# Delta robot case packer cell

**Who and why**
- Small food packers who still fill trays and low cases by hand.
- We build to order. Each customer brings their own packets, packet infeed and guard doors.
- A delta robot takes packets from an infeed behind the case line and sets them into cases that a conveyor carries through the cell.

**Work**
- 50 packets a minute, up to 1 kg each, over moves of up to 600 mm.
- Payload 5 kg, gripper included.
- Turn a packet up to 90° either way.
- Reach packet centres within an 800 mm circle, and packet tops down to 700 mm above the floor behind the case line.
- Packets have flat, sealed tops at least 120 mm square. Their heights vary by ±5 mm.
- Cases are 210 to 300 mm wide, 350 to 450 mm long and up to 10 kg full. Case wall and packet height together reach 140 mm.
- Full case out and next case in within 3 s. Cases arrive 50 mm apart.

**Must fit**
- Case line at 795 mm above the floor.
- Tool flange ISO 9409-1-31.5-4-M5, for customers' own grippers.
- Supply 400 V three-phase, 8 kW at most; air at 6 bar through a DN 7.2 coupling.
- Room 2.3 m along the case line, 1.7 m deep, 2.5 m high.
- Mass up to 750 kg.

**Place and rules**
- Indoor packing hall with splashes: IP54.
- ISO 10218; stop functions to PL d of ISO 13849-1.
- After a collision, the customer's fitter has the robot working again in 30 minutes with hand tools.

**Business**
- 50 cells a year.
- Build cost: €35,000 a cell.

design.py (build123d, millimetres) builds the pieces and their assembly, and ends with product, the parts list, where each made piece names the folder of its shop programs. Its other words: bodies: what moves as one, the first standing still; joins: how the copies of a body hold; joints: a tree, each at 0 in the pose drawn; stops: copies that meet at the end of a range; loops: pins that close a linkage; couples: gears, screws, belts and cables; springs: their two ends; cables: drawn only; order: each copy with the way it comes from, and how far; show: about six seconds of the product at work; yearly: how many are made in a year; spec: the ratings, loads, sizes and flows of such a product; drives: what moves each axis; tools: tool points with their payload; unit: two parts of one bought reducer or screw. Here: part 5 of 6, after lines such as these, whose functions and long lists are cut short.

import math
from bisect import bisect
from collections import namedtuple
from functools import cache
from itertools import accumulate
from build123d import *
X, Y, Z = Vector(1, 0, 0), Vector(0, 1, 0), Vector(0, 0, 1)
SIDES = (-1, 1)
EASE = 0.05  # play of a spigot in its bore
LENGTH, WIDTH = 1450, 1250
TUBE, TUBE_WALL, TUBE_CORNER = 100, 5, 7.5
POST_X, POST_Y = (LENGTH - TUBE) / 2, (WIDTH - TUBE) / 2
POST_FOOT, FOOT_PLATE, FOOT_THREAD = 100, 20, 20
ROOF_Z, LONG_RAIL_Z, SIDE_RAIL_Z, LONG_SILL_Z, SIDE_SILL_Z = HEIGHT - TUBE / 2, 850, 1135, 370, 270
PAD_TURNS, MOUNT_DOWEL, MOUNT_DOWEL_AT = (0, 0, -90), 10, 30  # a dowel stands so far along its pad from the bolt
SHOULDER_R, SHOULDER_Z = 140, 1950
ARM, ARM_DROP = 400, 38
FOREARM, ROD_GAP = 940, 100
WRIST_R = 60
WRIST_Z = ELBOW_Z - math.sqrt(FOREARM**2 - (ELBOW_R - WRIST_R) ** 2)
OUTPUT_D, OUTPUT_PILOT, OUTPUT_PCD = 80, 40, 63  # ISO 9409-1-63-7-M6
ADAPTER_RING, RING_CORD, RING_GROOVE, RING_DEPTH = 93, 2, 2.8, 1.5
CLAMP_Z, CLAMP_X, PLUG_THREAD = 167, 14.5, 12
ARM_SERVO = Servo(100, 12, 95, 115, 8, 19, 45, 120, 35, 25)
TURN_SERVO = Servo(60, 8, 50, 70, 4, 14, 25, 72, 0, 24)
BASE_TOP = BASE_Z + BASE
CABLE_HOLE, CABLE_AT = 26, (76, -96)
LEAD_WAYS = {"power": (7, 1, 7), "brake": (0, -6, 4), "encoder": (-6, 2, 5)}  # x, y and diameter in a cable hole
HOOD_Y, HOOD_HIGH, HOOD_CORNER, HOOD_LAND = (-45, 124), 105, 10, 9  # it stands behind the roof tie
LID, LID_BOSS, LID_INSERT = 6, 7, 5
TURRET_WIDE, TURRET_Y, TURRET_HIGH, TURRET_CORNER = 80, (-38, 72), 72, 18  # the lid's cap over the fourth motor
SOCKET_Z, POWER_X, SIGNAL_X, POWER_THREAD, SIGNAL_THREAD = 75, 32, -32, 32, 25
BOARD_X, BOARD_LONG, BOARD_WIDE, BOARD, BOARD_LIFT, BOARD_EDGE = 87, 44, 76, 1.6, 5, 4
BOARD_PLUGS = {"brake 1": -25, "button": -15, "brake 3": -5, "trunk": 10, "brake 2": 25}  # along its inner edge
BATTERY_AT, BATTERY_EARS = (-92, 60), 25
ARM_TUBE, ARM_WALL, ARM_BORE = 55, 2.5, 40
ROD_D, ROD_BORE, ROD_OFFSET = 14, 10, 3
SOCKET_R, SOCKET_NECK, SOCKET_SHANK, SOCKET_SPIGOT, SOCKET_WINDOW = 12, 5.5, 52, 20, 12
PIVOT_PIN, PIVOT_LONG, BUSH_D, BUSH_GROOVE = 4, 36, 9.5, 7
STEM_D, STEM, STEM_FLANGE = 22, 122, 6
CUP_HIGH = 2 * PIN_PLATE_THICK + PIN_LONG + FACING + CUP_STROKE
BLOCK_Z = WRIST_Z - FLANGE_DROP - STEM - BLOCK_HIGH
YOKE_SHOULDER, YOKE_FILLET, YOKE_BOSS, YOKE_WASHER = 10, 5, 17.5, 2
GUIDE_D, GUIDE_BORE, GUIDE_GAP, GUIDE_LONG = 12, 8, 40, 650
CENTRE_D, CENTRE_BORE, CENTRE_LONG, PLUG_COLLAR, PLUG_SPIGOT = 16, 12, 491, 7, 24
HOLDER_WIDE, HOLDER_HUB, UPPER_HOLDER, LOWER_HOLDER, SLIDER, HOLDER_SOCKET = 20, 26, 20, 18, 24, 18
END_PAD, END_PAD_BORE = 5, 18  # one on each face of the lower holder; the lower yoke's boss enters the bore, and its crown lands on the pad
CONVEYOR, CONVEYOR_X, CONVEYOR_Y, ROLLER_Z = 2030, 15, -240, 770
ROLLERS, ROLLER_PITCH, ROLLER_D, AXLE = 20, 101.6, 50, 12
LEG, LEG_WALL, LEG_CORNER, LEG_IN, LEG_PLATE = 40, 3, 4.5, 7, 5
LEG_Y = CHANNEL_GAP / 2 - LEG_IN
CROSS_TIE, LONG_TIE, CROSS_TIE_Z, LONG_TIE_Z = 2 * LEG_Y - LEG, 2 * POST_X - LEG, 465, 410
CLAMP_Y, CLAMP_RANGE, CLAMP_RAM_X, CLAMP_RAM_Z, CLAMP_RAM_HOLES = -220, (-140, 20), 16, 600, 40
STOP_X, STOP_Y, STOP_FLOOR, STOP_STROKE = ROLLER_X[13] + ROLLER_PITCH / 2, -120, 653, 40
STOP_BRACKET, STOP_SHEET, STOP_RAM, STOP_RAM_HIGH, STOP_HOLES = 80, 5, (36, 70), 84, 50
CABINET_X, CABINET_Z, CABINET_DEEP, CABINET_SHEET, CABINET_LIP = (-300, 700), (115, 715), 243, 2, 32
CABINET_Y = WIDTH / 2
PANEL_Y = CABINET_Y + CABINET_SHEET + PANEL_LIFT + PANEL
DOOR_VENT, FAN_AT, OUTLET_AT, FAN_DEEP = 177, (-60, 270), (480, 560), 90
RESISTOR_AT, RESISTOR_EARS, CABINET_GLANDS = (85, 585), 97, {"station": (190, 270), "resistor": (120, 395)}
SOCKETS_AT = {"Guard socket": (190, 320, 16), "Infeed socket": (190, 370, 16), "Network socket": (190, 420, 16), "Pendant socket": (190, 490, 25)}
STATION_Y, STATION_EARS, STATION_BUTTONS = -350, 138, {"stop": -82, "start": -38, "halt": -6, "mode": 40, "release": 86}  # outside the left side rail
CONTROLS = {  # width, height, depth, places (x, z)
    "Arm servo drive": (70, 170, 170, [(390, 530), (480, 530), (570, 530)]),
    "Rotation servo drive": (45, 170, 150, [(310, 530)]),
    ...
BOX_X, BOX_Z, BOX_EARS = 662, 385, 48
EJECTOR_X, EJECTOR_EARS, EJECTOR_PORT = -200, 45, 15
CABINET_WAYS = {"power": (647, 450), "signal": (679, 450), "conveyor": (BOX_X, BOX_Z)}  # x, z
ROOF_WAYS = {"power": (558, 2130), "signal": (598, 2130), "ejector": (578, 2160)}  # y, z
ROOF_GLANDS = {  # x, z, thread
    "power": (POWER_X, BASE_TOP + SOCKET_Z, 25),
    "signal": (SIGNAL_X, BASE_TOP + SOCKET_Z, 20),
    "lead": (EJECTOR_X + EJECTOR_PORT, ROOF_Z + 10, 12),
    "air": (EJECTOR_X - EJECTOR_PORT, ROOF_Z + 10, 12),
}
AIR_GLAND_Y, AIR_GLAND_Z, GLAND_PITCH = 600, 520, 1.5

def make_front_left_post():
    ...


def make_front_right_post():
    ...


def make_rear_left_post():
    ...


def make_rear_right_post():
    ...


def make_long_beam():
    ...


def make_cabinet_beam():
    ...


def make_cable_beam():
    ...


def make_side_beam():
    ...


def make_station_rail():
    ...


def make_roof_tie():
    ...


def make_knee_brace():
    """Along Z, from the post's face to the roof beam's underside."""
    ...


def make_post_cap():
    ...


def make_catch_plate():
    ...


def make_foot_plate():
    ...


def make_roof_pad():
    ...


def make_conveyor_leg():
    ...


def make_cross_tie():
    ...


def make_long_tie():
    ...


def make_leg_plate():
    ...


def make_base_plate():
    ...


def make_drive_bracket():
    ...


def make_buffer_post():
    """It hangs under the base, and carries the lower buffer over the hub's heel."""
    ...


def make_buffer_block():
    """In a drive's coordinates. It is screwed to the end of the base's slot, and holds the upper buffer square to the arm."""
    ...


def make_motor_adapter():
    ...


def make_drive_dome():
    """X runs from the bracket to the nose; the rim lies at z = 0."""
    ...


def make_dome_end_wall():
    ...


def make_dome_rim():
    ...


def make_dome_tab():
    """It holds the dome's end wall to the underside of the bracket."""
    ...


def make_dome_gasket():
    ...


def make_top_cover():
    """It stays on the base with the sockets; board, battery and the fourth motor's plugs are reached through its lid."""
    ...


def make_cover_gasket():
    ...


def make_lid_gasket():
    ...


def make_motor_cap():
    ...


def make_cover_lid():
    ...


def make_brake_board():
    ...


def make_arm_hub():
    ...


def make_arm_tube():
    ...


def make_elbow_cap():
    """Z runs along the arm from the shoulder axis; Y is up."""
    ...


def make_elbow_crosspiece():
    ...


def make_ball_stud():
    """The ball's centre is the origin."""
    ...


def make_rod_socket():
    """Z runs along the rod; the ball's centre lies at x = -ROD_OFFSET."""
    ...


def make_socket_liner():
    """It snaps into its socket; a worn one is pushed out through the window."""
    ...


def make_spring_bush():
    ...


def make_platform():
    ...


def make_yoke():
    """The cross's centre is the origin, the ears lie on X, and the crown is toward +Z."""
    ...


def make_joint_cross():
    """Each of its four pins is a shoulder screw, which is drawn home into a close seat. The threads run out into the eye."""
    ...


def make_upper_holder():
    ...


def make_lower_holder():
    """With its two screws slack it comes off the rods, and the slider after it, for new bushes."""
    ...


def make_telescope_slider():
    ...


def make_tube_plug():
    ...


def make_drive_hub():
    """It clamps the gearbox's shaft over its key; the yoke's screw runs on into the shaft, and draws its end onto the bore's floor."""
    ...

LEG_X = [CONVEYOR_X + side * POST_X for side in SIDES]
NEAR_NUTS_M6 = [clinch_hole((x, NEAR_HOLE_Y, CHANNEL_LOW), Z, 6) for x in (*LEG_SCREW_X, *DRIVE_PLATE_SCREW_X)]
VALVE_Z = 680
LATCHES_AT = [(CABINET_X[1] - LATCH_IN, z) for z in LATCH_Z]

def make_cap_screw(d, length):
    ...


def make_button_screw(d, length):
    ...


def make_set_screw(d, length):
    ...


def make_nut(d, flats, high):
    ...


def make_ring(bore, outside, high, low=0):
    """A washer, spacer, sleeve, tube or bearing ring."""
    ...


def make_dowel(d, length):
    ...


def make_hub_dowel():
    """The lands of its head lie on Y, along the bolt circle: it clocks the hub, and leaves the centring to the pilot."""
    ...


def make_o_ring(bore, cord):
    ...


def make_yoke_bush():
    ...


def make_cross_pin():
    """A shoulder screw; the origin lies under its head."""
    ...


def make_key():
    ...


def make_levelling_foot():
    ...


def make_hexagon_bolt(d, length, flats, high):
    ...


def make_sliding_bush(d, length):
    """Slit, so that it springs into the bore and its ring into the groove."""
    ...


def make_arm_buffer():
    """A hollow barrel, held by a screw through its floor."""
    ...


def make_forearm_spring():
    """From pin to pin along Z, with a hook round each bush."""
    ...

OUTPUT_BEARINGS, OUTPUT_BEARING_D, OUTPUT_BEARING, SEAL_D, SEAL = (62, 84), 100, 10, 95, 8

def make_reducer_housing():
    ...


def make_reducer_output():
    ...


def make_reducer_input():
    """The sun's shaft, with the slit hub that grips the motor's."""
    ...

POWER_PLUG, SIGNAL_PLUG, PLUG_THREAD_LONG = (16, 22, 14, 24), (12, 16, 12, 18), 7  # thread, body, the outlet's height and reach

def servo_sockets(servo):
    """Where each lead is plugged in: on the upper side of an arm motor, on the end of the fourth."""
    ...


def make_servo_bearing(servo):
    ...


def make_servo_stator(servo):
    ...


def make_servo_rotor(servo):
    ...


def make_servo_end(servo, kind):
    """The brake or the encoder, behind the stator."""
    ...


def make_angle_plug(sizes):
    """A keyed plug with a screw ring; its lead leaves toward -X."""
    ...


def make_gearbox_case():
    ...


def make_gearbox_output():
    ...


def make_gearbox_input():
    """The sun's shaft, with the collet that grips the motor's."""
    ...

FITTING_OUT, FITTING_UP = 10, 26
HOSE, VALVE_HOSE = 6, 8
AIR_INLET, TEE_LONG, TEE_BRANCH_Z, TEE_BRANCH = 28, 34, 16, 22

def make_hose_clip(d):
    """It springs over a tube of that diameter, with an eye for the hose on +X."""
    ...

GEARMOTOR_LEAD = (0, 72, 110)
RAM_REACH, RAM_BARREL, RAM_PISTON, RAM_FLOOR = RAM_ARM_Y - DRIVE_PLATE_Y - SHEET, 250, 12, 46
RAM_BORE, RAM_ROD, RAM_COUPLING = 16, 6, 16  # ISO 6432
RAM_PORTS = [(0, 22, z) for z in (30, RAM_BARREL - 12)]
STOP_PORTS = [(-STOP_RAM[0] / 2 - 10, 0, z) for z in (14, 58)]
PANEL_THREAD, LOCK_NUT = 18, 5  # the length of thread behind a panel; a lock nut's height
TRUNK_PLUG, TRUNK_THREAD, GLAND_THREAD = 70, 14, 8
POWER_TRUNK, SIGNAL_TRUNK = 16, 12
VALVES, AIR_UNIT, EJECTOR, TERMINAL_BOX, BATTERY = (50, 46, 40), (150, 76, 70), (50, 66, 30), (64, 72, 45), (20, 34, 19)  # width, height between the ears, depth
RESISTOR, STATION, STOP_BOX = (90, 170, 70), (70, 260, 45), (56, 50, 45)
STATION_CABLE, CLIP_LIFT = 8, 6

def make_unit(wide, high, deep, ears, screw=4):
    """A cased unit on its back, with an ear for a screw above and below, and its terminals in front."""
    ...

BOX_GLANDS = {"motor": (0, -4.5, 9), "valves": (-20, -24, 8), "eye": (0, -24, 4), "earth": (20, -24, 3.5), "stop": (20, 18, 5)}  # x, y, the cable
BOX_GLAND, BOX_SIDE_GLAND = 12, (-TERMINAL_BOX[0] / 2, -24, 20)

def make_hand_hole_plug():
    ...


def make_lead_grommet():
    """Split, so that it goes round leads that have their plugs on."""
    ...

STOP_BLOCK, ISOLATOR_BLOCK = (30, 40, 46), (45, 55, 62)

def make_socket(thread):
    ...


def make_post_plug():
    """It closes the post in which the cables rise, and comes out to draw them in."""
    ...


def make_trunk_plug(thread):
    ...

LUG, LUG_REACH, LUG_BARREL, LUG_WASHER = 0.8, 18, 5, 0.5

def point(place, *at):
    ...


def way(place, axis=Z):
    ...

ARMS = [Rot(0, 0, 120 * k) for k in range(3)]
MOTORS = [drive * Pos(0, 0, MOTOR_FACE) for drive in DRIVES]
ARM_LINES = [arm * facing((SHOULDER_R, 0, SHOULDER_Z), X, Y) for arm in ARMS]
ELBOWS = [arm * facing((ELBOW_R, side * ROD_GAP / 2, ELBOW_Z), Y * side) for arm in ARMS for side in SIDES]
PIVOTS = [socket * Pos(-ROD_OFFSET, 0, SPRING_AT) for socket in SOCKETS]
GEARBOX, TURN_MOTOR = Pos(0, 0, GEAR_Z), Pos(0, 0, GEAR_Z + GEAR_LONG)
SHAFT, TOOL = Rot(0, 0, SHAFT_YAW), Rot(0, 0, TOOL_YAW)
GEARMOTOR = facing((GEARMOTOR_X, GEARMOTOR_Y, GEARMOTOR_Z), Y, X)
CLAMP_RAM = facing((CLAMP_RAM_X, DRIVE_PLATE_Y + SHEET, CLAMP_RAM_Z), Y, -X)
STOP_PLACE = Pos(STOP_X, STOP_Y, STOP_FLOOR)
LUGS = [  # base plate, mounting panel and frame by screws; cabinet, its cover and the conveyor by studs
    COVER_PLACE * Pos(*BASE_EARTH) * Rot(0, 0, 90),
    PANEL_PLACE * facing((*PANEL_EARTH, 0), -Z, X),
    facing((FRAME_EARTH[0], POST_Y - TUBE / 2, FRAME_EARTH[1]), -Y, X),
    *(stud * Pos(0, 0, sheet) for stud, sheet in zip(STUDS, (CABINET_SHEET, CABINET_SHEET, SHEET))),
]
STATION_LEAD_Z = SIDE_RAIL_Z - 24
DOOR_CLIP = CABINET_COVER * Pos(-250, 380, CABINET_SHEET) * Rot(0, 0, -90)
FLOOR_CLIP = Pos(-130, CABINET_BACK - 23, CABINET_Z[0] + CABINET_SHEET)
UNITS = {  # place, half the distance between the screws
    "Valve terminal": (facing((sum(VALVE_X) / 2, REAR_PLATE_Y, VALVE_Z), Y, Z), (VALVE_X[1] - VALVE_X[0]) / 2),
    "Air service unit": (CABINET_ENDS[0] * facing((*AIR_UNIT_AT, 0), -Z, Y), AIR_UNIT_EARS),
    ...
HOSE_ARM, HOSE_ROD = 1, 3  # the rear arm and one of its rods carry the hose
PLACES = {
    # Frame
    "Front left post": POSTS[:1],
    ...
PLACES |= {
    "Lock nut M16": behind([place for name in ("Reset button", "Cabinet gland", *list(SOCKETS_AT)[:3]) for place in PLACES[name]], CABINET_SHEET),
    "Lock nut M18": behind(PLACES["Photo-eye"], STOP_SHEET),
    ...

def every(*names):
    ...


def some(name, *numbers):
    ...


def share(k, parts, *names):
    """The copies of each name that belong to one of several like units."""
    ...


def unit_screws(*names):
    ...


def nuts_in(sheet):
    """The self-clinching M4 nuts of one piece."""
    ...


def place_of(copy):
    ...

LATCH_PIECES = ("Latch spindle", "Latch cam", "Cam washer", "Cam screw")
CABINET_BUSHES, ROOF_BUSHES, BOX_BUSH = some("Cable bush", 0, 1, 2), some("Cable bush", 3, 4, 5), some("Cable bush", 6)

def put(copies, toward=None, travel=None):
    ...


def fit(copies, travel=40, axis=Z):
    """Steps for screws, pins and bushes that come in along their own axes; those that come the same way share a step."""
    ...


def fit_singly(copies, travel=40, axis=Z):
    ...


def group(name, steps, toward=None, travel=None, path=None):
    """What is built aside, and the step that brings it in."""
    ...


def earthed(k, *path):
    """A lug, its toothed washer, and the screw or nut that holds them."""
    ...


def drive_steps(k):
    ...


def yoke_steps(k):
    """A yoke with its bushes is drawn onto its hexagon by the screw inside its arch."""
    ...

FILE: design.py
def rotation_steps():
    return [
        put(every("Gearbox case", "Gearbox output", "Gearbox input")),
        put(every("Rotation motor stator", "Rotation motor rotor", "Rotation motor bearing", "Rotation motor encoder"), Z, 35),
        *fit(every("Rotation motor screw"), 110),
        *fit(every("Collet screw"), 45),
        *fit(some("Motor power plug", 3) + some("Encoder plug", 3), 15),
    ]


def dome_steps(k):
    return [
        put(some("Drive dome", k)),
        put(some("Dome rim", k), Z, 10),
        *fit(some("Dome end wall", k), 10, -X),
        *fit(some("Dome tab", k), 10, -X),
        *fit(share(k, 3, "Dome insert"), 10),
        put(some("Dome gasket", k), Z, 10),
    ]

def head_steps():
    cover = [
        put(every("Top cover")),
        *fit(every("Lid insert", "Power socket", "Signal socket"), 25),
        *fit(["Lock nut M25-1", "Lock nut M32-1", "Cover gasket-1"], 25, -Z),
        put(every("Lid gasket"), Z, 10),
    ]
    return [
        put(every("Base plate")),
        *group("rotation drive", rotation_steps(), Z, 70),
        *fit(every("Gearbox screw"), 45),
        {"put": some("Shaft key", 0), "path": [way(TOOL, X) * 6, Z * -30]},
        put(every("Drive hub"), -Z, 30),
        *yoke_steps(0),
        *fit(every("Drive hub screw"), 25),
        put(some("Joint cross", 0), -Z, 20),
        *fit(share(0, 4, "Cross pin"), 20),
        *fit(every("Buffer post"), 25),
        *fit(every("Buffer block"), 20, X),
        *(step for name in ("Buffer block screw", "Arm buffer", "Buffer screw") for step in fit(every(name), 50)),
        *(step for k in range(3) for step in (*group(f"drive {k + 1}", drive_steps(k), -Z, 220), *fit(share(k, 3, "Bracket screw"), 45))),
        *(step for k in range(3) for step in group(f"dome {k + 1}", dome_steps(k), -Z, 200)),
        *fit(every("Dome screw"), 50),
        *fit(every("Dome lip screw"), 15),
        put(every("Board spacer", "Encoder battery", "Lead grommet"), Z, 20),
        put(every("Brake board"), Z, 10),
        *fit(every("Board screw", "Battery screw"), 20),
        *earthed(0, Z * 15),
        *group("top cover", cover, Z, HOOD_HIGH + TURRET_HIGH + LID),
        *fit(every("Top cover screw"), HOOD_HIGH + 15),
        *group("lid", [put(every("Cover lid")), put(every("Motor cap"), Z, 10)], Z, TURRET_HIGH + LID),
        *fit(every("Lid screw", "Mount dowel"), 15),
    ]


def telescope_steps():
    slider = [put(every("Telescope slider")), put(every("Slider bush"), Z, 30), put(every("Centre tube"), -Z, 30)]
    holder = [put(every("Lower holder")), put(every("Centre bush"), Z, 30), put(some("Telescope pad", 0), -Z, 10), put(some("Telescope pad", 1), Z, 10)]
    return [
        put(every("Upper holder")),
        put(every("Telescope rod"), -Z, 25),
        *group("slider", slider, -Z, 440),
        *group("lower holder", holder, -Z, 110),
        *fit(every("Pinch screw"), 20),
        put(every("Tube plug"), -Z, 30),
        *yoke_steps(1),
        *yoke_steps(2),
    ]


def platform_steps():
    return [
        put(every("Platform")),
        put(some("Spindle bearing outer ring", 0) + some("Spindle bearing inner ring", 0), -Z, 12),
        put(every("Bearing spacer"), Z, 35),
        put(some("Spindle bearing outer ring", 1) + some("Spindle bearing inner ring", 1), Z, 12),
        put(every("Tool spindle"), -Z, 50),
        *yoke_steps(3),
        *fit(share(1, 2, "Ball stud"), 16),
    ]


def rod_steps(k):
    return [
        put(some("Forearm tube", k)),
        *fit(share(k, 6, "Rod socket"), 25, -Z),
        *fit(share(k, 6, "Socket liner"), 12, -Z),
        *fit(share(k, 6, "Spring pin"), 30),
        *fit(share(k, 6, "Spring bush"), 15),
        *(fit(every("Rod hose clip"), ROD_D + 2, X) if k == HOSE_ROD else []),
    ]


def stem_steps():
    return [
        put(every("Gripper stem")),
        put(every("Flange dowel"), Z, 15),
        *fit_singly(every("Stem bush", "Plunger spring", "Gripper plunger"), STEM, -Z),
        *fit(every("Stem pin"), 30),
    ]


def gripper_steps():
    return [
        put(every("Vacuum block")),
        *fit(every("Hose fitting"), 10),
        put(every("Pin plate"), -Z, 10),
        *fit(every("Pin plate screw"), 15),
        put(every("Cup holder", "Suction cup"), -Z, 15),
        put(every("Gripper pillar"), -Z, 15),
        put(every("Packet plate"), -Z, 15),
        *fit(every("Pillar screw"), 40),
        put(every("Packet facing"), -Z, 10),
    ]


def robot_steps():
    return [
        *group("head", head_steps(), path=[Z * -600, Y * -1300]),
        put(every("Mount washer"), Z, 10),
        *fit(every("Mount bolt"), 70),
        *group("telescope", telescope_steps(), -Z, 220),
        # The shaft is turned until the key reaches each of these two between a hub and the next dome.
        *({"put": [pin], "path": [out * 20, out.cross(Z) * 14, Z * -220]} for pin in share(1, 4, "Cross pin") for out in [way(place_of(pin))]),
        put(some("Joint cross", 1), -Z, 20),
        *fit(share(2, 4, "Cross pin"), 20),
        *group("platform", platform_steps(), -Z, 40),
        *fit(share(3, 4, "Cross pin"), 20),
        *(step for k in range(6) for step in group(f"forearm {k + 1}", rod_steps(k), path=[way(ELBOWS[k]) * 14, Z * -140, way(ARM_LINES[k // 2]) * -40])),
        # A spring is stretched and hooked over its two bushes
        *({"put": [spring], "from": way(place_of(spring), Y) * (1 if way(place_of(spring), Y).dot(place_of(spring).position - PIVOTS[4 * (k // 4) + k % 4 // 2].position) > 0 else -1), "travel": 14} for k, spring in enumerate(every("Forearm spring"))),
        *group("stem", stem_steps(), -Z, 15),
        *fit_singly(every("Flange screw"), 20),
        *group("gripper", gripper_steps(), -Z, 20),
        *fit(every("Block screw"), 35),
    ]


def conveyor_steps():
    gearmotor = [
        put(every("Gearmotor case", "Gearmotor shaft")),
        put(every("Motor plate"), -Y, 45),
        *fit(every("Gearmotor screw"), 20),
        *fit(some("Shaft key", 1), 15, X),
        put(every("Motor sprocket"), -Y, 35),
        *fit(every("Sprocket screw"), 20),
        put(every("Chain shroud"), -Y, 45),
        put(every("Motor post"), -Y, 10),
        *fit(share(1, 2, "Motor post screw"), 20),
    ]
    carriage = [
        put(every("Clamp carriage")),
        *fit(every("Linear bushing"), 80),
        *fit(every("Bushing screw"), 25),
        put(every("Piston arm"), -X, 10),
        *fit(some("Piston screw", 0, 1), 20),
        put(every("Clamp rod"), Y, 380),
    ]
    drive = [
        put(every("Drive plate")),
        *group("gearmotor", gearmotor, Y, 30),
        *fit(every("Drive plate washer"), 10),
        *fit(share(0, 2, "Motor post screw"), 20),
        put(every("Clamp cylinder", "Clamp piston"), Y, 30),
        *fit(share(0, 2, "Cylinder screw"), 15),
        *group("carriage", carriage, Y, 30),
        *fit(some("Piston screw", 2), 20),
        *group("rear plate", [put(every("Rear plate")), *fit(nuts_in("Rear plate"), 10)], Y, 40),
        *fit(every("Clamp rod washer"), 10),
        *fit(every("Clamp rod screw"), 20),
        put(every("Valve terminal"), Y, 10),
        *fit(unit_screws("Valve terminal"), 15),
    ]
    stop = [
        put(every("Stop bracket")),
        put(every("Stop cylinder", "Stop piston", "Photo-eye"), Z, 25),
        *fit(share(1, 2, "Cylinder screw"), 15),
        put(every("Lock nut M18"), -Z, 20),
        put(every("Stop blade"), Z, 10),
        *fit(every("Blade screw"), 15),
    ]
    near_nuts, far_nuts = every("Clinch nut M6")[: len(NEAR_NUTS_M6)], every("Clinch nut M6")[len(NEAR_NUTS_M6) :]
    bed = [
        put(every("Near channel")),
        *fit(near_nuts + every("Clinch nut M5"), 10),
        *(put(share(k, ROLLERS, "Roller axle", "Roller"), Y, 10) for k in range(ROLLERS)),
        *group("far channel", [put(every("Far channel")), *fit(far_nuts + nuts_in("Far channel"), 10), *fit(some("Earth stud", 2), 15, -Z), *earthed(5, Y * 40)], Y, 10),
        *fit(every("Axle washer"), 40),
        *fit(every("Axle screw"), 40),
    ]
    return [
        *group("conveyor", bed, path=[Z * 20, X * CONVEYOR]),
        *({"put": [copy], "path": [Z * -20, X * math.copysign(200, place_of(copy).position.X - LEG_X[k // 4])]} for name in ("Leg washer", "Leg screw") for k, copy in enumerate(every(name))),
        *group("conveyor drive", drive, path=[Z * -45, Y * -900]),
        *group("case stop", stop, -Z, 70),
        *fit_singly(some("Hanger screw", 0, 1), 15),
        *fit_singly(some("Hanger screw", 2, 3, 4, 5), 260),
        *fit(every("Clamp post"), 150),
        *({"put": [chain], "in_place": "threaded"} for chain in every("Roller chain", "Drive chain")),  # open, and closed by a connecting link
        put(every("Chain guard"), Z, 60),
        *({"put": [tray], "path": [Z * -70, Y * 65, X * (side * 1100)]} for tray, side in zip(every("Infeed tray", "Chain tray"), SIDES)),
        put(every("Entry guide"), Z, 60),
        *fit(every("Guard screw", "Tray screw"), 20),
        put(every("Clamp plate"), Z, 60),
        *fit(every("Clamp plate screw"), 15),
    ]


def cabinet_steps():
    panel = [put(every("Mounting panel")), put(every(*CONTROLS), Y, 10), *fit(every("Control screw"), 15), *earthed(1, Y * 15)]
    switch_end, vent_end = ([put(every(end)), *fit(nuts_in(end), 10)] for end in ("Cabinet switch end", "Cabinet vent end"))
    inside = ["Stop contact block-1", "Isolator switch block-1", "Lock nut M25-2", "Lock nut M32-2", *every("Lock nut M16")]
    shell = [
        put(every("Cabinet body")),
        *fit(some("Earth stud", 0) + every("Panel stud"), 30, -Z),
        *group("switch end", switch_end, -X, 40),
        *group("vent end", vent_end, X, 40),
        *({"put": [bush], "path": [Y * 30, X * -80, Y * 240]} for bush in CABINET_BUSHES),
        put(every("Panel spacer"), Y, 260),
        *group("control panel", panel, Y, 260),
        put(every("Panel nut"), Y, 260),
        *fit(every("Outlet filter", "Reset button", "Main isolator", "Isolator handle", "Mains inlet", *SOCKETS_AT, "Cabinet gland", "Air service unit", "Braking resistor") + some("Emergency stop button", 0), 35),
        *fit(every("Vent screw")[-2:] + unit_screws("Air service unit", "Braking resistor") + every("Air inlet", "Air tee"), 15),
        *({"put": [copy], "path": [way(place_of(copy)) * -60, Y * 200]} for copy in inside),
        *earthed(3, Z * 50, Y * 150),
        {"put": some("Door wire clip", 0), "path": [Z * 50, Y * 100]},
    ]
    door = [
        put(every("Cabinet cover")),
        *fit(nuts_in("Cabinet cover"), 10),
        *fit(some("Earth stud", 1), 15, -Z),
        *earthed(4, Y * -15),
        put(every("Cabinet seal") + some("Door wire clip", 1), -Y, 40),
        *(put(share(k, 2, "Hinge wall leaf", "Hinge door leaf"), Y, 40) for k in range(2)),
        *(put(share(k, 2, "Latch housing", "Latch spindle"), Y, 20) for k in range(2)),
        put(every("Lock nut M22"), -Y, 20),
        put(every("Filter fan"), Y, FAN_DEEP + 10),
        *fit(share(1, 2, "Hinge screw") + every("Vent screw")[:4], 15),
    ]
    to_outlet = [Vector(OUTLET_AT[0] - x, 0, OUTLET_AT[1] - z) for x, z in LATCHES_AT]
    return [
        *fit(every("Rivet nut") + BOX_BUSH, 20),
        *group("cabinet", shell, Y, 50),
        *fit(every("Cabinet washer"), 260),
        *fit(every("Cabinet bolt"), 260),
        *group("cabinet door", door, Y, FAN_DEEP + 10),
        *fit(share(0, 2, "Hinge screw"), 15),
        *({"put": some(name, k), "path": [Y * -25, across, Y * 80]} for k, across in enumerate(to_outlet) for name in LATCH_PIECES[1:]),
        put(every("Door filter"), Y, 30),
        *fit(every("Vent screw")[4:-2], 15),
        *fit(every("Vacuum ejector", "Terminal box", "Control station", "Cable clip"), 10),
        *fit(every("Stop box"), 40),
        *fit(unit_screws("Vacuum ejector", "Terminal box", "Control station", "Stop box"), 15),
        *fit(some("Emergency stop button", 1, 2) + every("Start button", "Halt button", "Mode selector", "Mode key", "Brake release button"), 25),
        *fit_singly(every("Power gland", "Signal gland", "Small gland"), 15),
        *({"put": [bush], "path": [X * 20, Z * 100]} for bush in ROOF_BUSHES),
        *earthed(2, Y * -15),
        *({"put": [tie], "in_place": "tied"} for tie in every("Cable tie")),
        *fit(every("Post plug", "Hand hole plug"), 20),
        *fit(every("Power trunk plug", "Signal trunk plug"), 20),
    ]


# ---------------------------------------------------------------- Cables and hoses
# 400 V, three phases, 16 A, on 2.5 mm2: inlet, isolator, breaker, filter, and through both contactors to the arm drives.
# Two branches of 6 A, on 0.75 mm2: one from the filter to the power supply, one from the contactors to rotation drive and inverter.
# Earth: from the inlet to the panel, on which the earth terminals sit; from these to the cabinet, to its door, by the power trunk
# to the base plate and the motors, and by the terminal box to the frame and the conveyor. Each has a lug of its own, on bare metal.
# 24 V, 10 A, from the power supply: controller, safety relay and the drives' logic; through fuse terminals, brakes (3 x 0.8 A), fan, valves and sensors.
# The three arm drives share one DC link. The first has the chopper, for 8 A into the braking resistor outside the cabinet;
# the rotation drive has a small resistor of its own. The 320 W lost inside leave with the fan's air, 8 K warmer.
# 3.6 V from the battery: the four encoders' turn counters, through the signal socket.
# Arm motors, 13 A peak: each from its drive (15 A peak) by the power trunk and its own 4 x 1.5 mm2 lead.
# Rotation motor, 5 A peak: from its drive (6 A peak) by the power trunk and a 4 x 0.75 mm2 lead.
# Brakes: from each drive's brake output by the power trunk and the brake board. The guarded release button on the control station
# feeds them there too, in series with a contact of the mode selector that closes only at "release". It is in reach of whoever holds the platform.
# Encoders: each by its own lead and the signal trunk to its drive.
# Conveyor motor, 0.5 A: from the inverter by a screened cable of its own.
# Valves: from the controller by the control cable and the terminal box. Ejector and vacuum switch: by a lead of their own.
# Stop buttons, on the control station at the infeed, on the stop box at the outfeed and on the cabinet: in series, on two channels
# to the safety relay, which stops all five drives, takes their torque off, drops both contactors and vents both cylinders, until the
# reset button is pressed. The pendant's stop button joins that loop by its socket. The installer's guard doors (by the guard socket),
# the pendant's three-position enabling switch (by the pendant socket's second lead) and the mode selector (by the station's cable)
# each have two channels of their own on the relay. Each turn of the selector's key stops the cell until it is reset:
#   automatic: the drives have torque only with the guard doors shut; safely limited speed holds the shoulders to 450 degrees a second;
#   teach: the doors may be open; the four robot drives have torque only while the enabling switch is held half way, at their
#     safely limited speed, 250 mm/s at the cup; conveyor and cylinders stay off;
#   release: no drive has torque, and the release button is live.
# Start and halt buttons: by the station's cable to the controller, which the pendant, infeed and network sockets reach too.
# The trunks are drawn in from hand hole to hand hole, and get their plugs afterwards.
# Air, 6 bar: from the inlet under the service unit, through it, and from the tee on top of it to the valves and to the ejector, so
# that its valve shuts off and vents both. Vacuum: from the ejector along the rear arm to the cup.
BEND = 3.5  # a bend's radius in diameters
MAINS, POWER, SIGNAL, CONTROL, EARTH, AIR = "black rubber", "#e8731a plastic", "#3c3f45 plastic", "grey plastic", "#5fae2e plastic", "clear"
LEADS = {kind: (LEAD_WAYS[kind][2], finish) for kind, finish in (("power", POWER), ("brake", CONTROL), ("encoder", SIGNAL))}


def lead(d, finish, *corners):
    """A fixed cable along straight runs between rounded corners."""
    corners = [Vector(c) for c in corners]
    runs = [(b - a).normalized() for a, b in zip(corners, corners[1:])]
    through = [(corners[0], runs[0])]
    for corner, before, after in zip(corners[1:], runs, runs[1:]):
        reach = BEND * d * math.tan(math.radians(before.get_angle(after)) / 2)
        through += [(corner - before * reach, before), (corner + after * reach, after)] if reach > 1 else [(corner, after)]
    return {"d": d, "finish": finish, "through": [["frame", *spot] for spot in [*through, (corners[-1], runs[-1])]]}


def outlet(motor, servo, kind, further=0):
    _, _, high, reach = POWER_PLUG if kind == "power" else SIGNAL_PLUG
    return point(motor * servo_sockets(servo)[kind].location, -reach - further, 0, high)


def into_socket(x, across, up, run=36):
    """The last straight of a lead, into the back of a socket in the hood."""
    return [(x + across, HOOD_Y[1] - PANEL_THREAD - back, BASE_TOP + SOCKET_Z + up) for back in (run, 0)]


def into_board(name, x):
    return [(reach, BOARD_PLUGS[name], BASE_TOP + BOARD_LIFT + BOARD + 2.5) for reach in (x, BOARD_X - BOARD_LONG / 2 + 4)]


def over_base(x, y, high):
    return x, y, BASE_TOP + high


def arm_lead(k, kind, *onward):
    """From a motor's plug along the dome, up through the base plate, and on under the top cover."""
    across, along, _ = LEAD_WAYS[kind]
    x, y = CABLE_AT[0] + across, CABLE_AT[1] + along
    start, corner = (outlet(MOTORS[k], ARM_SERVO, kind, further) for further in (0, outlet(MOTORS[0], ARM_SERVO, kind).X - x))
    return lead(*LEADS[kind], start, corner, point(ARMS[k], x, y, start.Z), point(ARMS[k], x, y, onward[0][2]), *onward)


def head_cables():
    turn = {kind: [outlet(TURN_MOTOR, TURN_SERVO, kind, further) - Z * drop for further, drop in ((0, 0), (24, 0), (24, 60))] for kind in ("power", "encoder")}
    battery = PLACES["Encoder battery"][0]
    return [
        arm_lead(0, "power", over_base(37, -46, 19), over_base(37, -18, 19), *into_socket(POWER_X, 2, 0, 50)),
        arm_lead(1, "power", over_base(40, 58, 15), *into_socket(POWER_X, 9, -4, 48)),
        arm_lead(2, "power", over_base(-45, 38, 19), *into_socket(POWER_X, -8, 5, 30)),
        arm_lead(0, "encoder", over_base(-37, -50, 18), over_base(-37, -15, 18), *into_socket(SIGNAL_X, 0, 7, 60)),
        arm_lead(1, "encoder", over_base(-18, 90, 26), *into_socket(SIGNAL_X, 4, -6, 44)),
        arm_lead(2, "encoder", over_base(-66, 56, 11), *into_socket(SIGNAL_X, -6, -4, 30)),
        arm_lead(0, "brake", over_base(48, -84, 9), *into_board("brake 1", 50)),
        arm_lead(1, "brake", over_base(52, 70, 9), *into_board("brake 2", 50)),
        arm_lead(2, "brake", over_base(-60, -44, 5), over_base(38, -44, 9), *into_board("brake 3", 38)),
        lead(6, POWER, *turn["power"], *into_socket(POWER_X, -5, -9, 20)),
        lead(*LEADS["encoder"], *turn["encoder"], *into_socket(SIGNAL_X, 6, 2, 30)),
        lead(5, CONTROL, *into_socket(POWER_X, 8, 8, 30)[::-1], over_base(48, BOARD_PLUGS["trunk"], SOCKET_Z + 8), *into_board("trunk", 48)),
        lead(4, CONTROL, *into_socket(POWER_X, 0, 13, 30)[::-1], over_base(51, BOARD_PLUGS["button"], SOCKET_Z + 13), *into_board("button", 51)),
        lead(3, CONTROL, point(battery, 0, 0, BATTERY[2]), point(battery, 0, 0, SOCKET_Z + 5), *into_socket(SIGNAL_X, -6, 5, 60)),
        lead(3.5, EARTH, *from_lug(0, 16), over_base(12, 88, 40), *into_socket(POWER_X, 3, -12, 14)),
    ]


def terminal(name, side, across=0, number=0):
    """Where a wire enters a unit in the cabinet, from above or below, as (x, z)."""
    _, high, _, places = CONTROLS[name]
    return places[number][0] + across, places[number][1] + side * high / 2


def wire(d, finish, lift, a, b, lane=None):
    """From terminal to terminal, at a lift over the panel; where they are not in line, along a lane at that height."""
    corners = [a, b] if lane is None else [a, (a[0], lane), (b[0], lane), b]
    return lead(d, finish, *((x, PANEL_Y + lift, z) for x, z in corners))


def from_lug(k, run):
    """The first straight of an earth wire."""
    return [point(LUGS[k], LUG_REACH + further, 0, LUG_BARREL / 2) for further in (0, run)]


def out_of_strip(x, name, rise=0, clear=110, across=0):
    """From the terminal strip's face into the post."""
    (way_x, way_z), (_, _, deep, [(_, z)]) = CABINET_WAYS[name], CONTROLS["Terminal strip"]
    return [(x, PANEL_Y + deep, z), (x, PANEL_Y + clear, z), (way_x + across, PANEL_Y + clear, way_z + rise)]


def in_roof(gland, name, y, across, shift=0):
    """Through the post's wall, along the roof beam, and out through a gland."""
    (way_y, way_z), (x, z, _) = ROOF_WAYS[name], ROOF_GLANDS[gland]
    return [(POST_X + across, way_y + shift, way_z), (POST_X - 200, way_y + shift, way_z), (x, y, z)]


def behind_wall(place, across, run, deep=PANEL_THREAD):
    return [point(place, across, 0, -deep - further) for further in (0, run)]


def cabinet_cables():
    strip = CONTROLS["Terminal strip"][3][0][0]
    servos = [("Rotation servo drive", 0), *(("Arm servo drive", k) for k in range(3))]
    chain = [("Power supply", 0), ("Safety relay", 0), ("Motion controller", 0), ("Conveyor inverter", 0), *servos]
    inlet, isolator, stop, reset, fan = (PLACES[name][0] for name in ("Mains inlet", "Isolator switch block", "Stop contact block", "Reset button", "Filter fan"))
    to_breaker = behind_wall(isolator, -6, 60, ISOLATOR_BLOCK[2])
    station_gland, resistor_gland = PLACES["Cabinet gland"]
    resistor = point(UNITS["Braking resistor"][0], CABINET_GLANDS["resistor"][0] - RESISTOR_AT[0], RESISTOR[1] / 2, 55)
    chopper = terminal("Arm servo drive", -1, 22)
    wall, floor = -LENGTH / 2 - CLIP_LIFT, CABINET_Z[0] + 15

    def on_strip(x, side=1):
        return terminal("Terminal strip", side, x - strip)

    def down_to(spot, lift, run):
        return [(spot[0], PANEL_Y + lift, spot[1] + rise) for rise in (run, 0)]

    def from_socket(name, d, lift, spot, across=0, run=32):
        start, corner = behind_wall(PLACES[name][0], across, run)
        return lead(d, CONTROL, start, corner, *((corner.X, PANEL_Y + lift, z) for z in (corner.Z, 690)), *down_to(spot, lift, 690 - spot[1]))

    def from_door(d, finish, start, heading, across, x):
        """Through the door's clip, in a loop beside the hinges, and through the clip on the floor to the terminal strip."""
        eye, low = (point(clip, 0, across, CLIP_LIFT) for clip in (DOOR_CLIP, FLOOR_CLIP))
        cable = lead(d, finish, (eye.X, low.Y, 200), (eye.X, low.Y, low.Z), low, (x - 55, low.Y, low.Z), (x, PANEL_Y + 70, floor), *down_to(on_strip(x, -1), 30, -55))
        return cable | {"through": [["door", start, heading], ["door", eye, -Z], *cable["through"]]}

    station = [
        *((wall, y, STATION_LEAD_Z) for y in (STATION_Y + STATION[1] / 2, POST_Y)),
        *((x, y, LONG_SILL_Z) for x, y in ((wall, POST_Y), (wall, CABINET_Y + 35), (-660, CABINET_Y + 35), (-600, CABINET_Y + CLIP_LIFT), (-470, CABINET_Y + CLIP_LIFT))),
        *(point(station_gland, 0, 0, out) for out in (110, -50)),
    ]
    return [
        lead(8, MAINS, *behind_wall(inlet, 6, 80), *behind_wall(isolator, 6, 34, ISOLATOR_BLOCK[2])[::-1]),
        lead(8, MAINS, *to_breaker, to_breaker[1] - Z * 215, *down_to(terminal("Breaker", 1), 45, 90)),
        wire(8, MAINS, 40, terminal("Breaker", -1), terminal("Mains filter", -1), 155),
        wire(8, MAINS, 30, terminal("Mains filter", 1, 10), terminal("Contactor", 1), 385),
        wire(8, MAINS, 40, terminal("Contactor", -1), terminal("Contactor", -1, 0, 1), 195),
        wire(8, MAINS, 34, terminal("Contactor", 1, 0, 1), on_strip(272), 385),
        *(wire(8, MAINS, 25, spot := terminal("Arm servo drive", -1, -10, k), on_strip(spot[0])) for k in range(3)),
        wire(8, MAINS, 48, terminal("Mains filter", 1, -15), terminal("Branch breaker", 1), 390),
        wire(6, MAINS, 36, terminal("Branch breaker", -1), on_strip(300, -1), 175),
        wire(6, MAINS, 14, on_strip(300), terminal("Power supply", -1, -10), 400),
        wire(8, MAINS, 20, on_strip(275, -1), terminal("Branch breaker", -1, 0, 1), 190),
        wire(6, MAINS, 52, terminal("Branch breaker", 1, -10, 1), terminal("Conveyor inverter", -1, -5)),
        wire(6, MAINS, 60, terminal("Branch breaker", 1, 10, 1), terminal("Rotation servo drive", -1, -10), 370),
        *(wire(d, finish, lift, spot := terminal(name, -1, across, k), on_strip(spot[0])) for name, k in servos for d, finish, lift, across in ((7, POWER, 25, 10), (5, SIGNAL, 38, 0))),
        wire(6, POWER, 26, terminal("Conveyor inverter", -1, 10), on_strip(286), 410),
        *(wire(6, MAINS, 120, terminal("Arm servo drive", 1, 20, k), terminal("Arm servo drive", 1, -20, k + 1), 650) for k in range(2)),
        lead(8, MAINS, resistor, *((x, resistor.Y, resistor_gland.position.Z) for x in (resistor.X, chopper[0])), (chopper[0], resistor.Y, chopper[1])),
        wire(6, CONTROL, 41, terminal("Motion controller", -1), on_strip(286), 425),
        wire(5, CONTROL, 20, terminal("Power supply", -1, 15), on_strip(340), 436),
        wire(5, CONTROL, 30, terminal("Safety relay", -1, 6), on_strip(355), 430),
        wire(5, CONTROL, 8, terminal("Safety relay", -1, 19), on_strip(365), 425),
        *(wire(4, CONTROL, 60 + 12 * k, terminal("Safety relay", -1), terminal("Contactor", 1, 0, k), 410) for k in range(2)),
        *(wire(4, CONTROL, 40, terminal(a, 1, 6, i), terminal(b, 1, -6, k), 645) for (a, i), (b, k) in zip(chain, chain[1:])),
        *(wire(5, SIGNAL, 70, terminal(a, 1, 8, i), terminal(b, 1, -8, k), 650) for (a, i), (b, k) in zip(chain[2:], chain[3:])),
        lead(4, CONTROL, point(stop, STOP_BLOCK[0] / 2, -14, -33), *down_to(terminal("Safety relay", 1), 90, 100)),
        lead(4, CONTROL, *behind_wall(reset, 0, 29), *down_to(terminal("Safety relay", 1), 104, 88)),
        from_socket("Guard socket", 5, 25, terminal("Safety relay", 1)),
        from_socket("Pendant socket", 5, 33, terminal("Safety relay", 1, -15), 8, 44),
        *(from_socket(name, d, lift, terminal("Motion controller", 1, across)) for name, d, lift, across in (("Infeed socket", 5, 48, -50), ("Network socket", 5, 57, -40), ("Pendant socket", 8, 68, -26))),
        lead(STATION_CABLE, CONTROL, *station, *((station[-1].X, PANEL_Y + 60, z) for z in (station[-1].Z, floor)), (460, PANEL_Y + 60, floor), *down_to(on_strip(460, -1), 30, -45)),
        *(from_door(2, finish, point(fan, -70, (1 - DOOR_VENT) / 2, -deep), Z, across, x) for finish, deep, across, x in (("red plastic", 12, -2.9, 425), ("blue plastic", 16, 2.9, 435))),
        lead(3.5, EARTH, *behind_wall(inlet, -6, 40), *(point(LUGS[1], LUG_REACH + x, y, LUG_BARREL / 2 + z) for x, y, z in ((-560, -40, 90), (0, -40, 90), (60, -40, 60), (60, 0, 0), (0, 0, 0)))),
        lead(3.5, EARTH, *from_lug(3, 22), *down_to(on_strip(560, -1), 30, -55)),
        from_door(3.5, EARTH, from_lug(4, 0)[0], -Z, 0, 400),
    ]


def trunks():
    power, signal = (point(PLACES[f"{name} trunk plug"][0], 0, 0, TRUNK_PLUG) for name in ("Power", "Signal"))
    air_port, lead_port = (point(UNITS["Vacuum ejector"][0], 10, side * EJECTOR_PORT, EJECTOR[2]) for side in SIDES)
    air, sill = point(PLACES["Air tee"][0], 0, 0, TEE_LONG), LONG_SILL_Z + (TUBE + HOSE) / 2
    along_sill = [(x, AIR_GLAND_Y, z) for x, z in ((air.X, sill), (POST_X - 95, sill), (POST_X - 95, AIR_GLAND_Z), (BOX_X - 8, AIR_GLAND_Z))]

    def in_post(name, y, rise=0, across=0):
        return CABINET_WAYS[name][0] + across, y, CABINET_WAYS[name][1] + rise

    return [
        lead(POWER_TRUNK, POWER, *out_of_strip(470, "power", clear=120), in_post("power", 558), *in_roof("power", "power", 590, 15), power),
        lead(SIGNAL_TRUNK, SIGNAL, *out_of_strip(500, "signal", clear=150), in_post("signal", 572), *in_roof("signal", "signal", 610, 32), signal),
        lead(8, CONTROL, *out_of_strip(533, "conveyor", 4, 108, -4.5), in_post("conveyor", POST_Y - TUBE / 2 - 3, 4, -4.5)),
        lead(5, CONTROL, *out_of_strip(518, "conveyor", 4.5, 128, 4.5), in_post("conveyor", 598, 4.5, 4.5), *in_roof("lead", "ejector", 580, -10, -4), lead_port),
        lead(HOSE, AIR, air, (air.X, air.Y, sill), *along_sill, *in_roof("air", "ejector", 595, -20, 4), air_port),
    ]


def conveyor_cables():
    valves, tie_y, sill = UNITS["Valve terminal"][0], CONVEYOR_Y + LEG_Y, SIDE_SILL_Z + TUBE / 2
    motor, eye = point(GEARMOTOR, *GEARMOTOR_LEAD), point(PLACES["Photo-eye"][0], 0, 0, -PANEL_THREAD)
    air = point(PLACES["Air tee"][0], TEE_BRANCH, 0, TEE_BRANCH_Z)

    box, behind_leg = UNITS["Terminal box"][0], tie_y + LEG / 2 + 2

    def from_box(name, across, to_y):
        """Out of a gland of the terminal box, and along the top of the side sill."""
        x, y, d = BOX_GLANDS[name]
        tip = point(box, x, y, TERMINAL_BOX[2] + BOX_GLAND)
        return [tip, tip - Y * 30, *((BOX_X + across, y, sill + d / 2) for y in (tip.Y - 130, to_y))]

    def on_tie(d, side, *places, rise=0):
        return [(x, tie_y + side * (LEG + d) / 2, LONG_TIE_Z + rise) for x in places]

    def under_valves(across):
        return [point(valves, -VALVES[0] / 2 - run, across, 18) for run in (120, 0)]

    def to_valves(d, finish, port, out, side, up, lift):
        """From a cylinder, under the rollers and the far channel, into one side of the valve terminal."""
        end = point(valves, up, side * VALVES[1] / 2, lift)
        turn = port + out
        return lead(d, finish, port, turn, (turn.X, end.Y, turn.Z), *([] if abs(turn.Z - end.Z) < 1 else [(end.X + side * 40, end.Y, end.Z)]), end)

    near, far = (point(CLAMP_RAM, *port) for port in RAM_PORTS)
    low, high = (point(STOP_PLACE, *port) for port in STOP_PORTS)
    stop_box = point(UNITS["Stop box"][0], -20, -STOP_BOX[1] / 2, 36)
    return [
        lead(9, MAINS, *out_of_strip(549, "conveyor", BOX_GLANDS["motor"][1], 90), *from_box("motor", 0, tie_y - 60)[1:], *on_tie(9, -1, 540, motor.X), (motor.X, motor.Y, LONG_TIE_Z), motor),
        lead(8, CONTROL, *from_box("valves", -20, tie_y + 110), *on_tie(8, 1, 560, 220), *under_valves(10)),
        lead(4, CONTROL, *from_box("eye", 14, behind_leg), *((BOX_X + x, behind_leg, eye.Z - 25) for x in (14, -30)), eye - Z * 25, eye),
        lead(3.5, EARTH, *from_box("earth", 22, behind_leg), (BOX_X + 22, behind_leg, 640), *(from_lug(5, 15)[1] + Y * 40 - Z * drop for drop in (80, 0)), *from_lug(5, 15)[::-1]),
        lead(3.5, EARTH, *from_lug(2, 15), *(point(box, *BOX_SIDE_GLAND) - X * (BOX_GLAND + run) for run in (15, 0))),
        lead(5, CONTROL, *from_box("stop", 34, behind_leg + 1), (BOX_X + 34, behind_leg + 1, 640), *((BOX_X + 34, stop_box.Y, z) for z in (700, stop_box.Z)), stop_box),
        lead(VALVE_HOSE, AIR, air, air - Y * 32, *((air.X, y, LONG_SILL_Z - TUBE) for y in (air.Y - 32, tie_y + 300)), *on_tie(VALVE_HOSE, 1, air.X + 100, 130), *under_valves(-10)),
        to_valves(HOSE, AIR, near, Z * 78, -1, 20, 26),
        to_valves(HOSE, AIR, far, Z * 64, -1, 6, 14),
        to_valves(3, CONTROL, point(CLAMP_RAM, 0, RAM_BORE / 2 + 1, RAM_BARREL / 2), Z * 85, -1, 14, 20),
        to_valves(HOSE, AIR, low, X * -50, 1, low.Z - VALVE_Z, 14),
        to_valves(HOSE, AIR, high, X * -70, 1, 16, 26),
        to_valves(3, CONTROL, point(STOP_PLACE, -STOP_RAM[0] / 2, 20, 30), X * -40, 1, STOP_FLOOR + 30 - VALVE_Z, 20),
    ]


def vacuum_hose():
    """It hangs in a loop at the shoulder, at the elbow and at the wrist."""
    arm, rod, line = f"arm {HOSE_ARM + 1}", f"rod {HOSE_ROD + 1}", ARM_LINES[HOSE_ARM]
    port, fitting = point(UNITS["Vacuum ejector"][0], -10, 0, EJECTOR[2]), PLACES["Hose fitting"][0]

    def clips(body, name, d):
        return [[body, point(clip, (d + HOSE) / 2 + 1.5, 0, 0), way(clip)] for clip in PLACES[name]]

    return {"d": HOSE, "finish": AIR, "through": [
        ["frame", port, Y],
        ["frame", point(line, 70, 110, 62), -Z],
        [arm, point(line, 70, -95, 105), way(line)],
        *clips(arm, "Arm hose clip", ARM_TUBE),
        [arm, point(line, 85, -35, ARM + 20), -Z],
        *clips(rod, "Rod hose clip", ROD_D),
        ["platform", point(ARMS[HOSE_ARM], WRIST_R + 25, ROD_GAP - 12, WRIST_Z - 10), -Z],
        ["tool", (0, 70, BLOCK_Z + 115), X],
        ["gripper", point(fitting, FITTING_UP, 0, FITTING_OUT), -Z],
    ]}


VACUUM = {"of": "air", "bar": 0.85, "in": (0, 0, BLOCK_Z - CUP_HIGH + 2), "out": point(PLACES["Hose fitting"][0], FITTING_UP - 2, 0, FITTING_OUT), "bore": 2}
SUPPLY = [{"of": "air", "bar": 6, "in": point(PLACES["Air inlet"][0], 0, 0, AIR_INLET - 2), "out": point(PLACES["Air tee"][0], *port), "bore": 4} for port in ((0, 0, TEE_LONG - 2), (TEE_BRANCH - 2, 0, TEE_BRANCH_Z))]
CABLES = [*head_cables(), *cabinet_cables(), *trunks(), *conveyor_cables(), vacuum_hose()]


def reach(x, y, rise):
    angles, lever = {}, math.hypot(ARM, ARM_DROP)
    for k in range(3):
        wrist = Vector(x, y, WRIST_Z + rise - SHOULDER_Z).rotate(Axis.Z, -120 * k) + X * (WRIST_R - SHOULDER_R)
        span = math.hypot(wrist.X, wrist.Z)
        opening = math.acos((lever**2 + span**2 + wrist.Y**2 - FOREARM**2) / (2 * lever * span))
        angles[f"shoulder {k + 1}"] = round(math.degrees(math.atan2(-wrist.Z, wrist.X) - opening - math.atan2(ARM_DROP, ARM)), 1)
    return angles


def visit(x, y, depth, turn, **others):
    """Over a place, down to it, and up again."""
    over = reach(x, y, 90)
    return [{"move": over | {"rotation": turn} | others, "seconds": 0.7}, {"move": reach(x, y, -depth), "seconds": 0.3}, {"move": over, "seconds": 0.3}]


SHOW = [
    {"move": {"conveyor": 360, "clamp": CLAMP_RANGE[0], "stop": STOP_STROKE}, "seconds": 0.7},
    *visit(-330, 260, 160, 0, clamp=0),
    *visit(330, -90, 50, 90),
    *visit(-120, 340, 160, 0),
    *visit(200, -90, 50, 90),
    {"move": reach(0, 0, 0) | {"rotation": 0, "clamp": CLAMP_RANGE[0], "stop": 0}, "seconds": 0.6},
    {"move": {"conveyor": 720}, "seconds": 0.7},
]

if __name__ == "__main__":
    assembly = Compound(children=[
        *[place * make_front_left_post() for place in PLACES["Front left post"]],  # Front left post
        *[place * make_front_right_post() for place in PLACES["Front right post"]],  # Front right post
        *[place * make_rear_left_post() for place in PLACES["Rear left post"]],  # Rear left post
        *[place * make_rear_right_post() for place in PLACES["Rear right post"]],  # Rear right post
        *[place * make_long_beam() for place in PLACES["Long beam"]],  # Long beam
        *[place * make_cable_beam() for place in PLACES["Cable beam"]],  # Cable beam
        *[place * make_cabinet_beam() for place in PLACES["Cabinet beam"]],  # Cabinet beam
        *[place * make_side_beam() for place in PLACES["Side beam"]],  # Side beam
        *[place * make_station_rail() for place in PLACES["Station rail"]],  # Station rail
        *[place * make_catch_plate() for place in PLACES["Catch plate"]],  # Catch plate
        *[place * make_hand_hole_plug() for place in PLACES["Hand hole plug"]],  # Hand hole plug
        *[place * make_roof_tie() for place in PLACES["Roof tie"]],  # Roof tie
        *[place * make_knee_brace() for place in PLACES["Knee brace"]],  # Knee brace
        *[place * make_post_cap() for place in PLACES["Post cap"]],  # Post cap
        *[place * make_post_plug() for place in PLACES["Post plug"]],  # Post plug
        *[place * make_foot_plate() for place in PLACES["Foot plate"]],  # Foot plate
        *[place * make_levelling_foot() for place in PLACES["Levelling foot"]],  # Levelling foot

        *[place * make_nut(FOOT_THREAD, 30, 18) for place in PLACES["Foot nut"]],  # Foot nut
        *[place * make_roof_pad() for place in PLACES["Roof pad"]],  # Roof pad
        *[place * make_dowel(MOUNT_DOWEL, 24) for place in PLACES["Mount dowel"]],  # Mount dowel
        *[place * make_ring(17, 30, 3) for place in PLACES["Mount washer"]],  # Mount washer
        *[place * make_cap_screw(16, 65) for place in PLACES["Mount bolt"]],  # Mount bolt
        *[place * make_conveyor_leg() for place in PLACES["Conveyor leg"]],  # Conveyor leg
        *[place * make_leg_plate() for place in PLACES["Leg plate"]],  # Leg plate
        *[place * make_cross_tie() for place in PLACES["Cross tie"]],  # Cross tie
        *[place * make_long_tie() for place in PLACES["Long tie"]],  # Long tie
        *[place * make_base_plate() for place in PLACES["Base plate"]],  # Base plate
        *[place * make_drive_bracket() for place in PLACES["Drive bracket"]],  # Drive bracket
        *[place * make_dowel(8, 24) for place in PLACES["Bracket dowel"]],  # Bracket dowel
        *[place * make_cap_screw(12, 40) for place in PLACES["Bracket screw"]],  # Bracket screw
        *[place * make_buffer_post() for place in PLACES["Buffer post"]],  # Buffer post
        *[place * make_buffer_block() for place in PLACES["Buffer block"]],  # Buffer block
        *[place * make_cap_screw(8, 25) for place in PLACES["Buffer block screw"]],  # Buffer block screw
        *[place * make_arm_buffer() for place in PLACES["Arm buffer"]],  # Arm buffer
        *[place * make_cap_screw(8, 16) for place in PLACES["Buffer screw"]],  # Buffer screw
        *[place * make_reducer_housing() for place in PLACES["Reducer housing"]],  # Reducer housing
        *[place * make_reducer_output() for place in PLACES["Reducer output"]],  # Reducer output
        *[place * make_reducer_input() for place in PLACES["Reducer input"]],  # Reducer input
        *[place * make_ring(OUTPUT_D + EASE, OUTPUT_BEARING_D, OUTPUT_BEARING) for place in PLACES["Reducer bearing"]],  # Reducer bearing
        *[place * make_ring(OUTPUT_D + EASE, SEAL_D, SEAL) for place in PLACES["Reducer lip seal"]],  # Reducer lip seal
        *[place * make_cap_screw(5, 20) for place in PLACES["Reducer screw"]],  # Reducer screw
        *[place * make_o_ring(ADAPTER_RING, RING_CORD) for place in PLACES["Adapter O-ring"]],  # Adapter O-ring
        *[place * make_motor_adapter() for place in PLACES["Motor adapter"]],  # Motor adapter
        *[place * make_cap_screw(6, 30) for place in PLACES["Adapter screw"]],  # Adapter screw
        *[place * make_cap_screw(5, 20) for place in PLACES["Hub clamp screw"]],  # Hub clamp screw
        *[place * make_set_screw(PLUG_THREAD, 10) for place in PLACES["Adapter plug"]],  # Adapter plug
        *[place * make_servo_stator(ARM_SERVO) for place in PLACES["Arm motor stator"]],  # Arm motor stator
        *[place * make_servo_rotor(ARM_SERVO) for place in PLACES["Arm motor rotor"]],  # Arm motor rotor
        *[place * make_servo_bearing(ARM_SERVO) for place in PLACES["Arm motor bearing"]],  # Arm motor bearing
        *[place * make_servo_end(ARM_SERVO, "brake") for place in PLACES["Arm motor brake"]],  # Arm motor brake
        *[place * make_servo_end(ARM_SERVO, "encoder") for place in PLACES["Arm motor encoder"]],  # Arm motor encoder
        *[place * make_cap_screw(8, 25) for place in PLACES["Arm motor screw"]],  # Arm motor screw
        *[place * make_angle_plug(POWER_PLUG) for place in PLACES["Motor power plug"]],  # Motor power plug
        *[place * make_angle_plug(SIGNAL_PLUG) for place in PLACES["Encoder plug"]],  # Encoder plug
        *[place * make_angle_plug(SIGNAL_PLUG) for place in PLACES["Brake plug"]],  # Brake plug
        *[place * make_drive_dome() for place in PLACES["Drive dome"]],  # Drive dome
        *[place * make_dome_end_wall() for place in PLACES["Dome end wall"]],  # Dome end wall
        *[place * make_dome_rim() for place in PLACES["Dome rim"]],  # Dome rim
        *[place * make_dome_tab() for place in PLACES["Dome tab"]],  # Dome tab
        *[place * make_dome_gasket() for place in PLACES["Dome gasket"]],  # Dome gasket
        *[place * make_ring(5, 6, 7, -7) for place in PLACES["Dome insert"]],  # Dome insert
        *[place * make_hexagon_bolt(5, 45, 8, 3.5) for place in PLACES["Dome screw"]],  # Dome screw
        *[place * make_button_screw(4, 12) for place in PLACES["Dome lip screw"]],  # Dome lip screw
        *[place * make_top_cover() for place in PLACES["Top cover"]],  # Top cover
        *[place * make_button_screw(4, 12) for place in PLACES["Top cover screw"]],  # Top cover screw
        *[place * make_cover_gasket() for place in PLACES["Cover gasket"]],  # Cover gasket
        *[place * make_lead_grommet() for place in PLACES["Lead grommet"]],  # Lead grommet
        *[place * make_ring(4, LID_INSERT, 6, -6) for place in PLACES["Lid insert"]],  # Lid insert
        *[place * make_lid_gasket() for place in PLACES["Lid gasket"]],  # Lid gasket
        *[place * make_cover_lid() for place in PLACES["Cover lid"]],  # Cover lid
        *[place * make_motor_cap() for place in PLACES["Motor cap"]],  # Motor cap
        *[place * make_button_screw(4, 12) for place in PLACES["Lid screw"]],  # Lid screw
        *[place * make_brake_board() for place in PLACES["Brake board"]],  # Brake board
        *[place * make_ring(3.2, 6, BOARD_LIFT) for place in PLACES["Board spacer"]],  # Board spacer
        *[place * make_cap_screw(3, 12) for place in PLACES["Board screw"]],  # Board screw
        *[place * make_unit(*BATTERY, BATTERY_EARS, 3) for place in PLACES["Encoder battery"]],  # Encoder battery
        *[place * make_cap_screw(3, 8) for place in PLACES["Battery screw"]],  # Battery screw
        *[place * make_socket(POWER_THREAD) for place in PLACES["Power socket"]],  # Power socket
        *[place * make_socket(SIGNAL_THREAD) for place in PLACES["Signal socket"]],  # Signal socket
        *[place * make_trunk_plug(POWER_THREAD) for place in PLACES["Power trunk plug"]],  # Power trunk plug
        *[place * make_trunk_plug(SIGNAL_THREAD) for place in PLACES["Signal trunk plug"]],  # Signal trunk plug
        *[place * make_arm_hub() for place in PLACES["Arm hub"]],  # Arm hub
        *[place * make_hub_dowel() for place in PLACES["Hub dowel"]],  # Hub dowel
        *[place * make_cap_screw(6, 25) for place in PLACES["Hub screw"]],  # Hub screw
        *[place * make_arm_tube() for place in PLACES["Arm tube"]],  # Arm tube
        *[place * make_button_screw(5, 8) for place in PLACES["Arm tube screw"]],  # Arm tube screw
        *[place * make_elbow_cap() for place in PLACES["Elbow cap"]],  # Elbow cap
        *[place * make_elbow_crosspiece() for place in PLACES["Elbow crosspiece"]],  # Elbow crosspiece
        *[place * make_ball_stud() for place in PLACES["Ball stud"]],  # Ball stud
        *[place * make_ring(ROD_BORE, ROD_D, FOREARM - 2 * SOCKET_SHANK) for place in PLACES["Forearm tube"]],  # Forearm tube
        *[place * make_rod_socket() for place in PLACES["Rod socket"]],  # Rod socket
        *[place * make_socket_liner() for place in PLACES["Socket liner"]],  # Socket liner
        *[place * make_dowel(PIVOT_PIN, PIVOT_LONG) for place in PLACES["Spring pin"]],  # Spring pin
        *[place * make_spring_bush() for place in PLACES["Spring bush"]],  # Spring bush
        *[place * make_forearm_spring() for place in PLACES["Forearm spring"]],  # Forearm spring
        *[place * make_hose_clip(ARM_TUBE) for place in PLACES["Arm hose clip"]],  # Arm hose clip
        *[place * make_hose_clip(ROD_D) for place in PLACES["Rod hose clip"]],  # Rod hose clip
        *[place * make_cap_screw(5, 18) for place in PLACES["Gearbox screw"]],  # Gearbox screw
        *[place * make_gearbox_case() for place in PLACES["Gearbox case"]],  # Gearbox case
        *[place * make_gearbox_output() for place in PLACES["Gearbox output"]],  # Gearbox output
        *[place * make_gearbox_input() for place in PLACES["Gearbox input"]],  # Gearbox input
        *[place * make_cap_screw(4, 10) for place in PLACES["Collet screw"]],  # Collet screw
        *[place * make_servo_stator(TURN_SERVO) for place in PLACES["Rotation motor stator"]],  # Rotation motor stator
        *[place * make_servo_rotor(TURN_SERVO) for place in PLACES["Rotation motor rotor"]],  # Rotation motor rotor
        *[place * make_servo_bearing(TURN_SERVO) for place in PLACES["Rotation motor bearing"]],  # Rotation motor bearing
        *[place * make_servo_end(TURN_SERVO, "encoder") for place in PLACES["Rotation motor encoder"]],  # Rotation motor encoder
        *[place * make_cap_screw(4, 16) for place in PLACES["Rotation motor screw"]],  # Rotation motor screw
        *[place * make_key() for place in PLACES["Shaft key"]],  # Shaft key
        *[place * make_drive_hub() for place in PLACES["Drive hub"]],  # Drive hub
        *[place * make_cap_screw(5, 16) for place in PLACES["Drive hub screw"]],  # Drive hub screw
        *[place * make_yoke() for place in PLACES["Yoke"]],  # Yoke
        *[place * make_yoke_bush() for place in PLACES["Yoke bush"]],  # Yoke bush
        *[place * make_ring(5.3, 15, YOKE_WASHER) for place in PLACES["Yoke washer"]],  # Yoke washer
        *[place * make_cap_screw(5, 40) for place in PLACES["Draw screw"]],  # Draw screw
        *[place * make_cap_screw(5, 12) for place in PLACES["Yoke screw"]],  # Yoke screw
        *[place * make_joint_cross() for place in PLACES["Joint cross"]],  # Joint cross
        *[place * make_cross_pin() for place in PLACES["Cross pin"]],  # Cross pin
        *[place * make_upper_holder() for place in PLACES["Upper holder"]],  # Upper holder
        *[place * make_ring(GUIDE_BORE, GUIDE_D, GUIDE_LONG) for place in PLACES["Telescope rod"]],  # Telescope rod
        *[place * make_lower_holder() for place in PLACES["Lower holder"]],  # Lower holder
        *[place * make_cap_screw(4, 16) for place in PLACES["Pinch screw"]],  # Pinch screw
        *[place * make_ring(END_PAD_BORE, HOLDER_HUB, END_PAD) for place in PLACES["Telescope pad"]],  # Telescope pad
        *[place * make_sliding_bush(CENTRE_D, LOWER_HOLDER) for place in PLACES["Centre bush"]],  # Centre bush
        *[place * make_telescope_slider() for place in PLACES["Telescope slider"]],  # Telescope slider
        *[place * make_sliding_bush(GUIDE_D, SLIDER - 1) for place in PLACES["Slider bush"]],  # Slider bush
        *[place * make_ring(CENTRE_BORE, CENTRE_D, CENTRE_LONG) for place in PLACES["Centre tube"]],  # Centre tube
        *[place * make_tube_plug() for place in PLACES["Tube plug"]],  # Tube plug
        *[place * make_platform() for place in PLACES["Platform"]],  # Platform
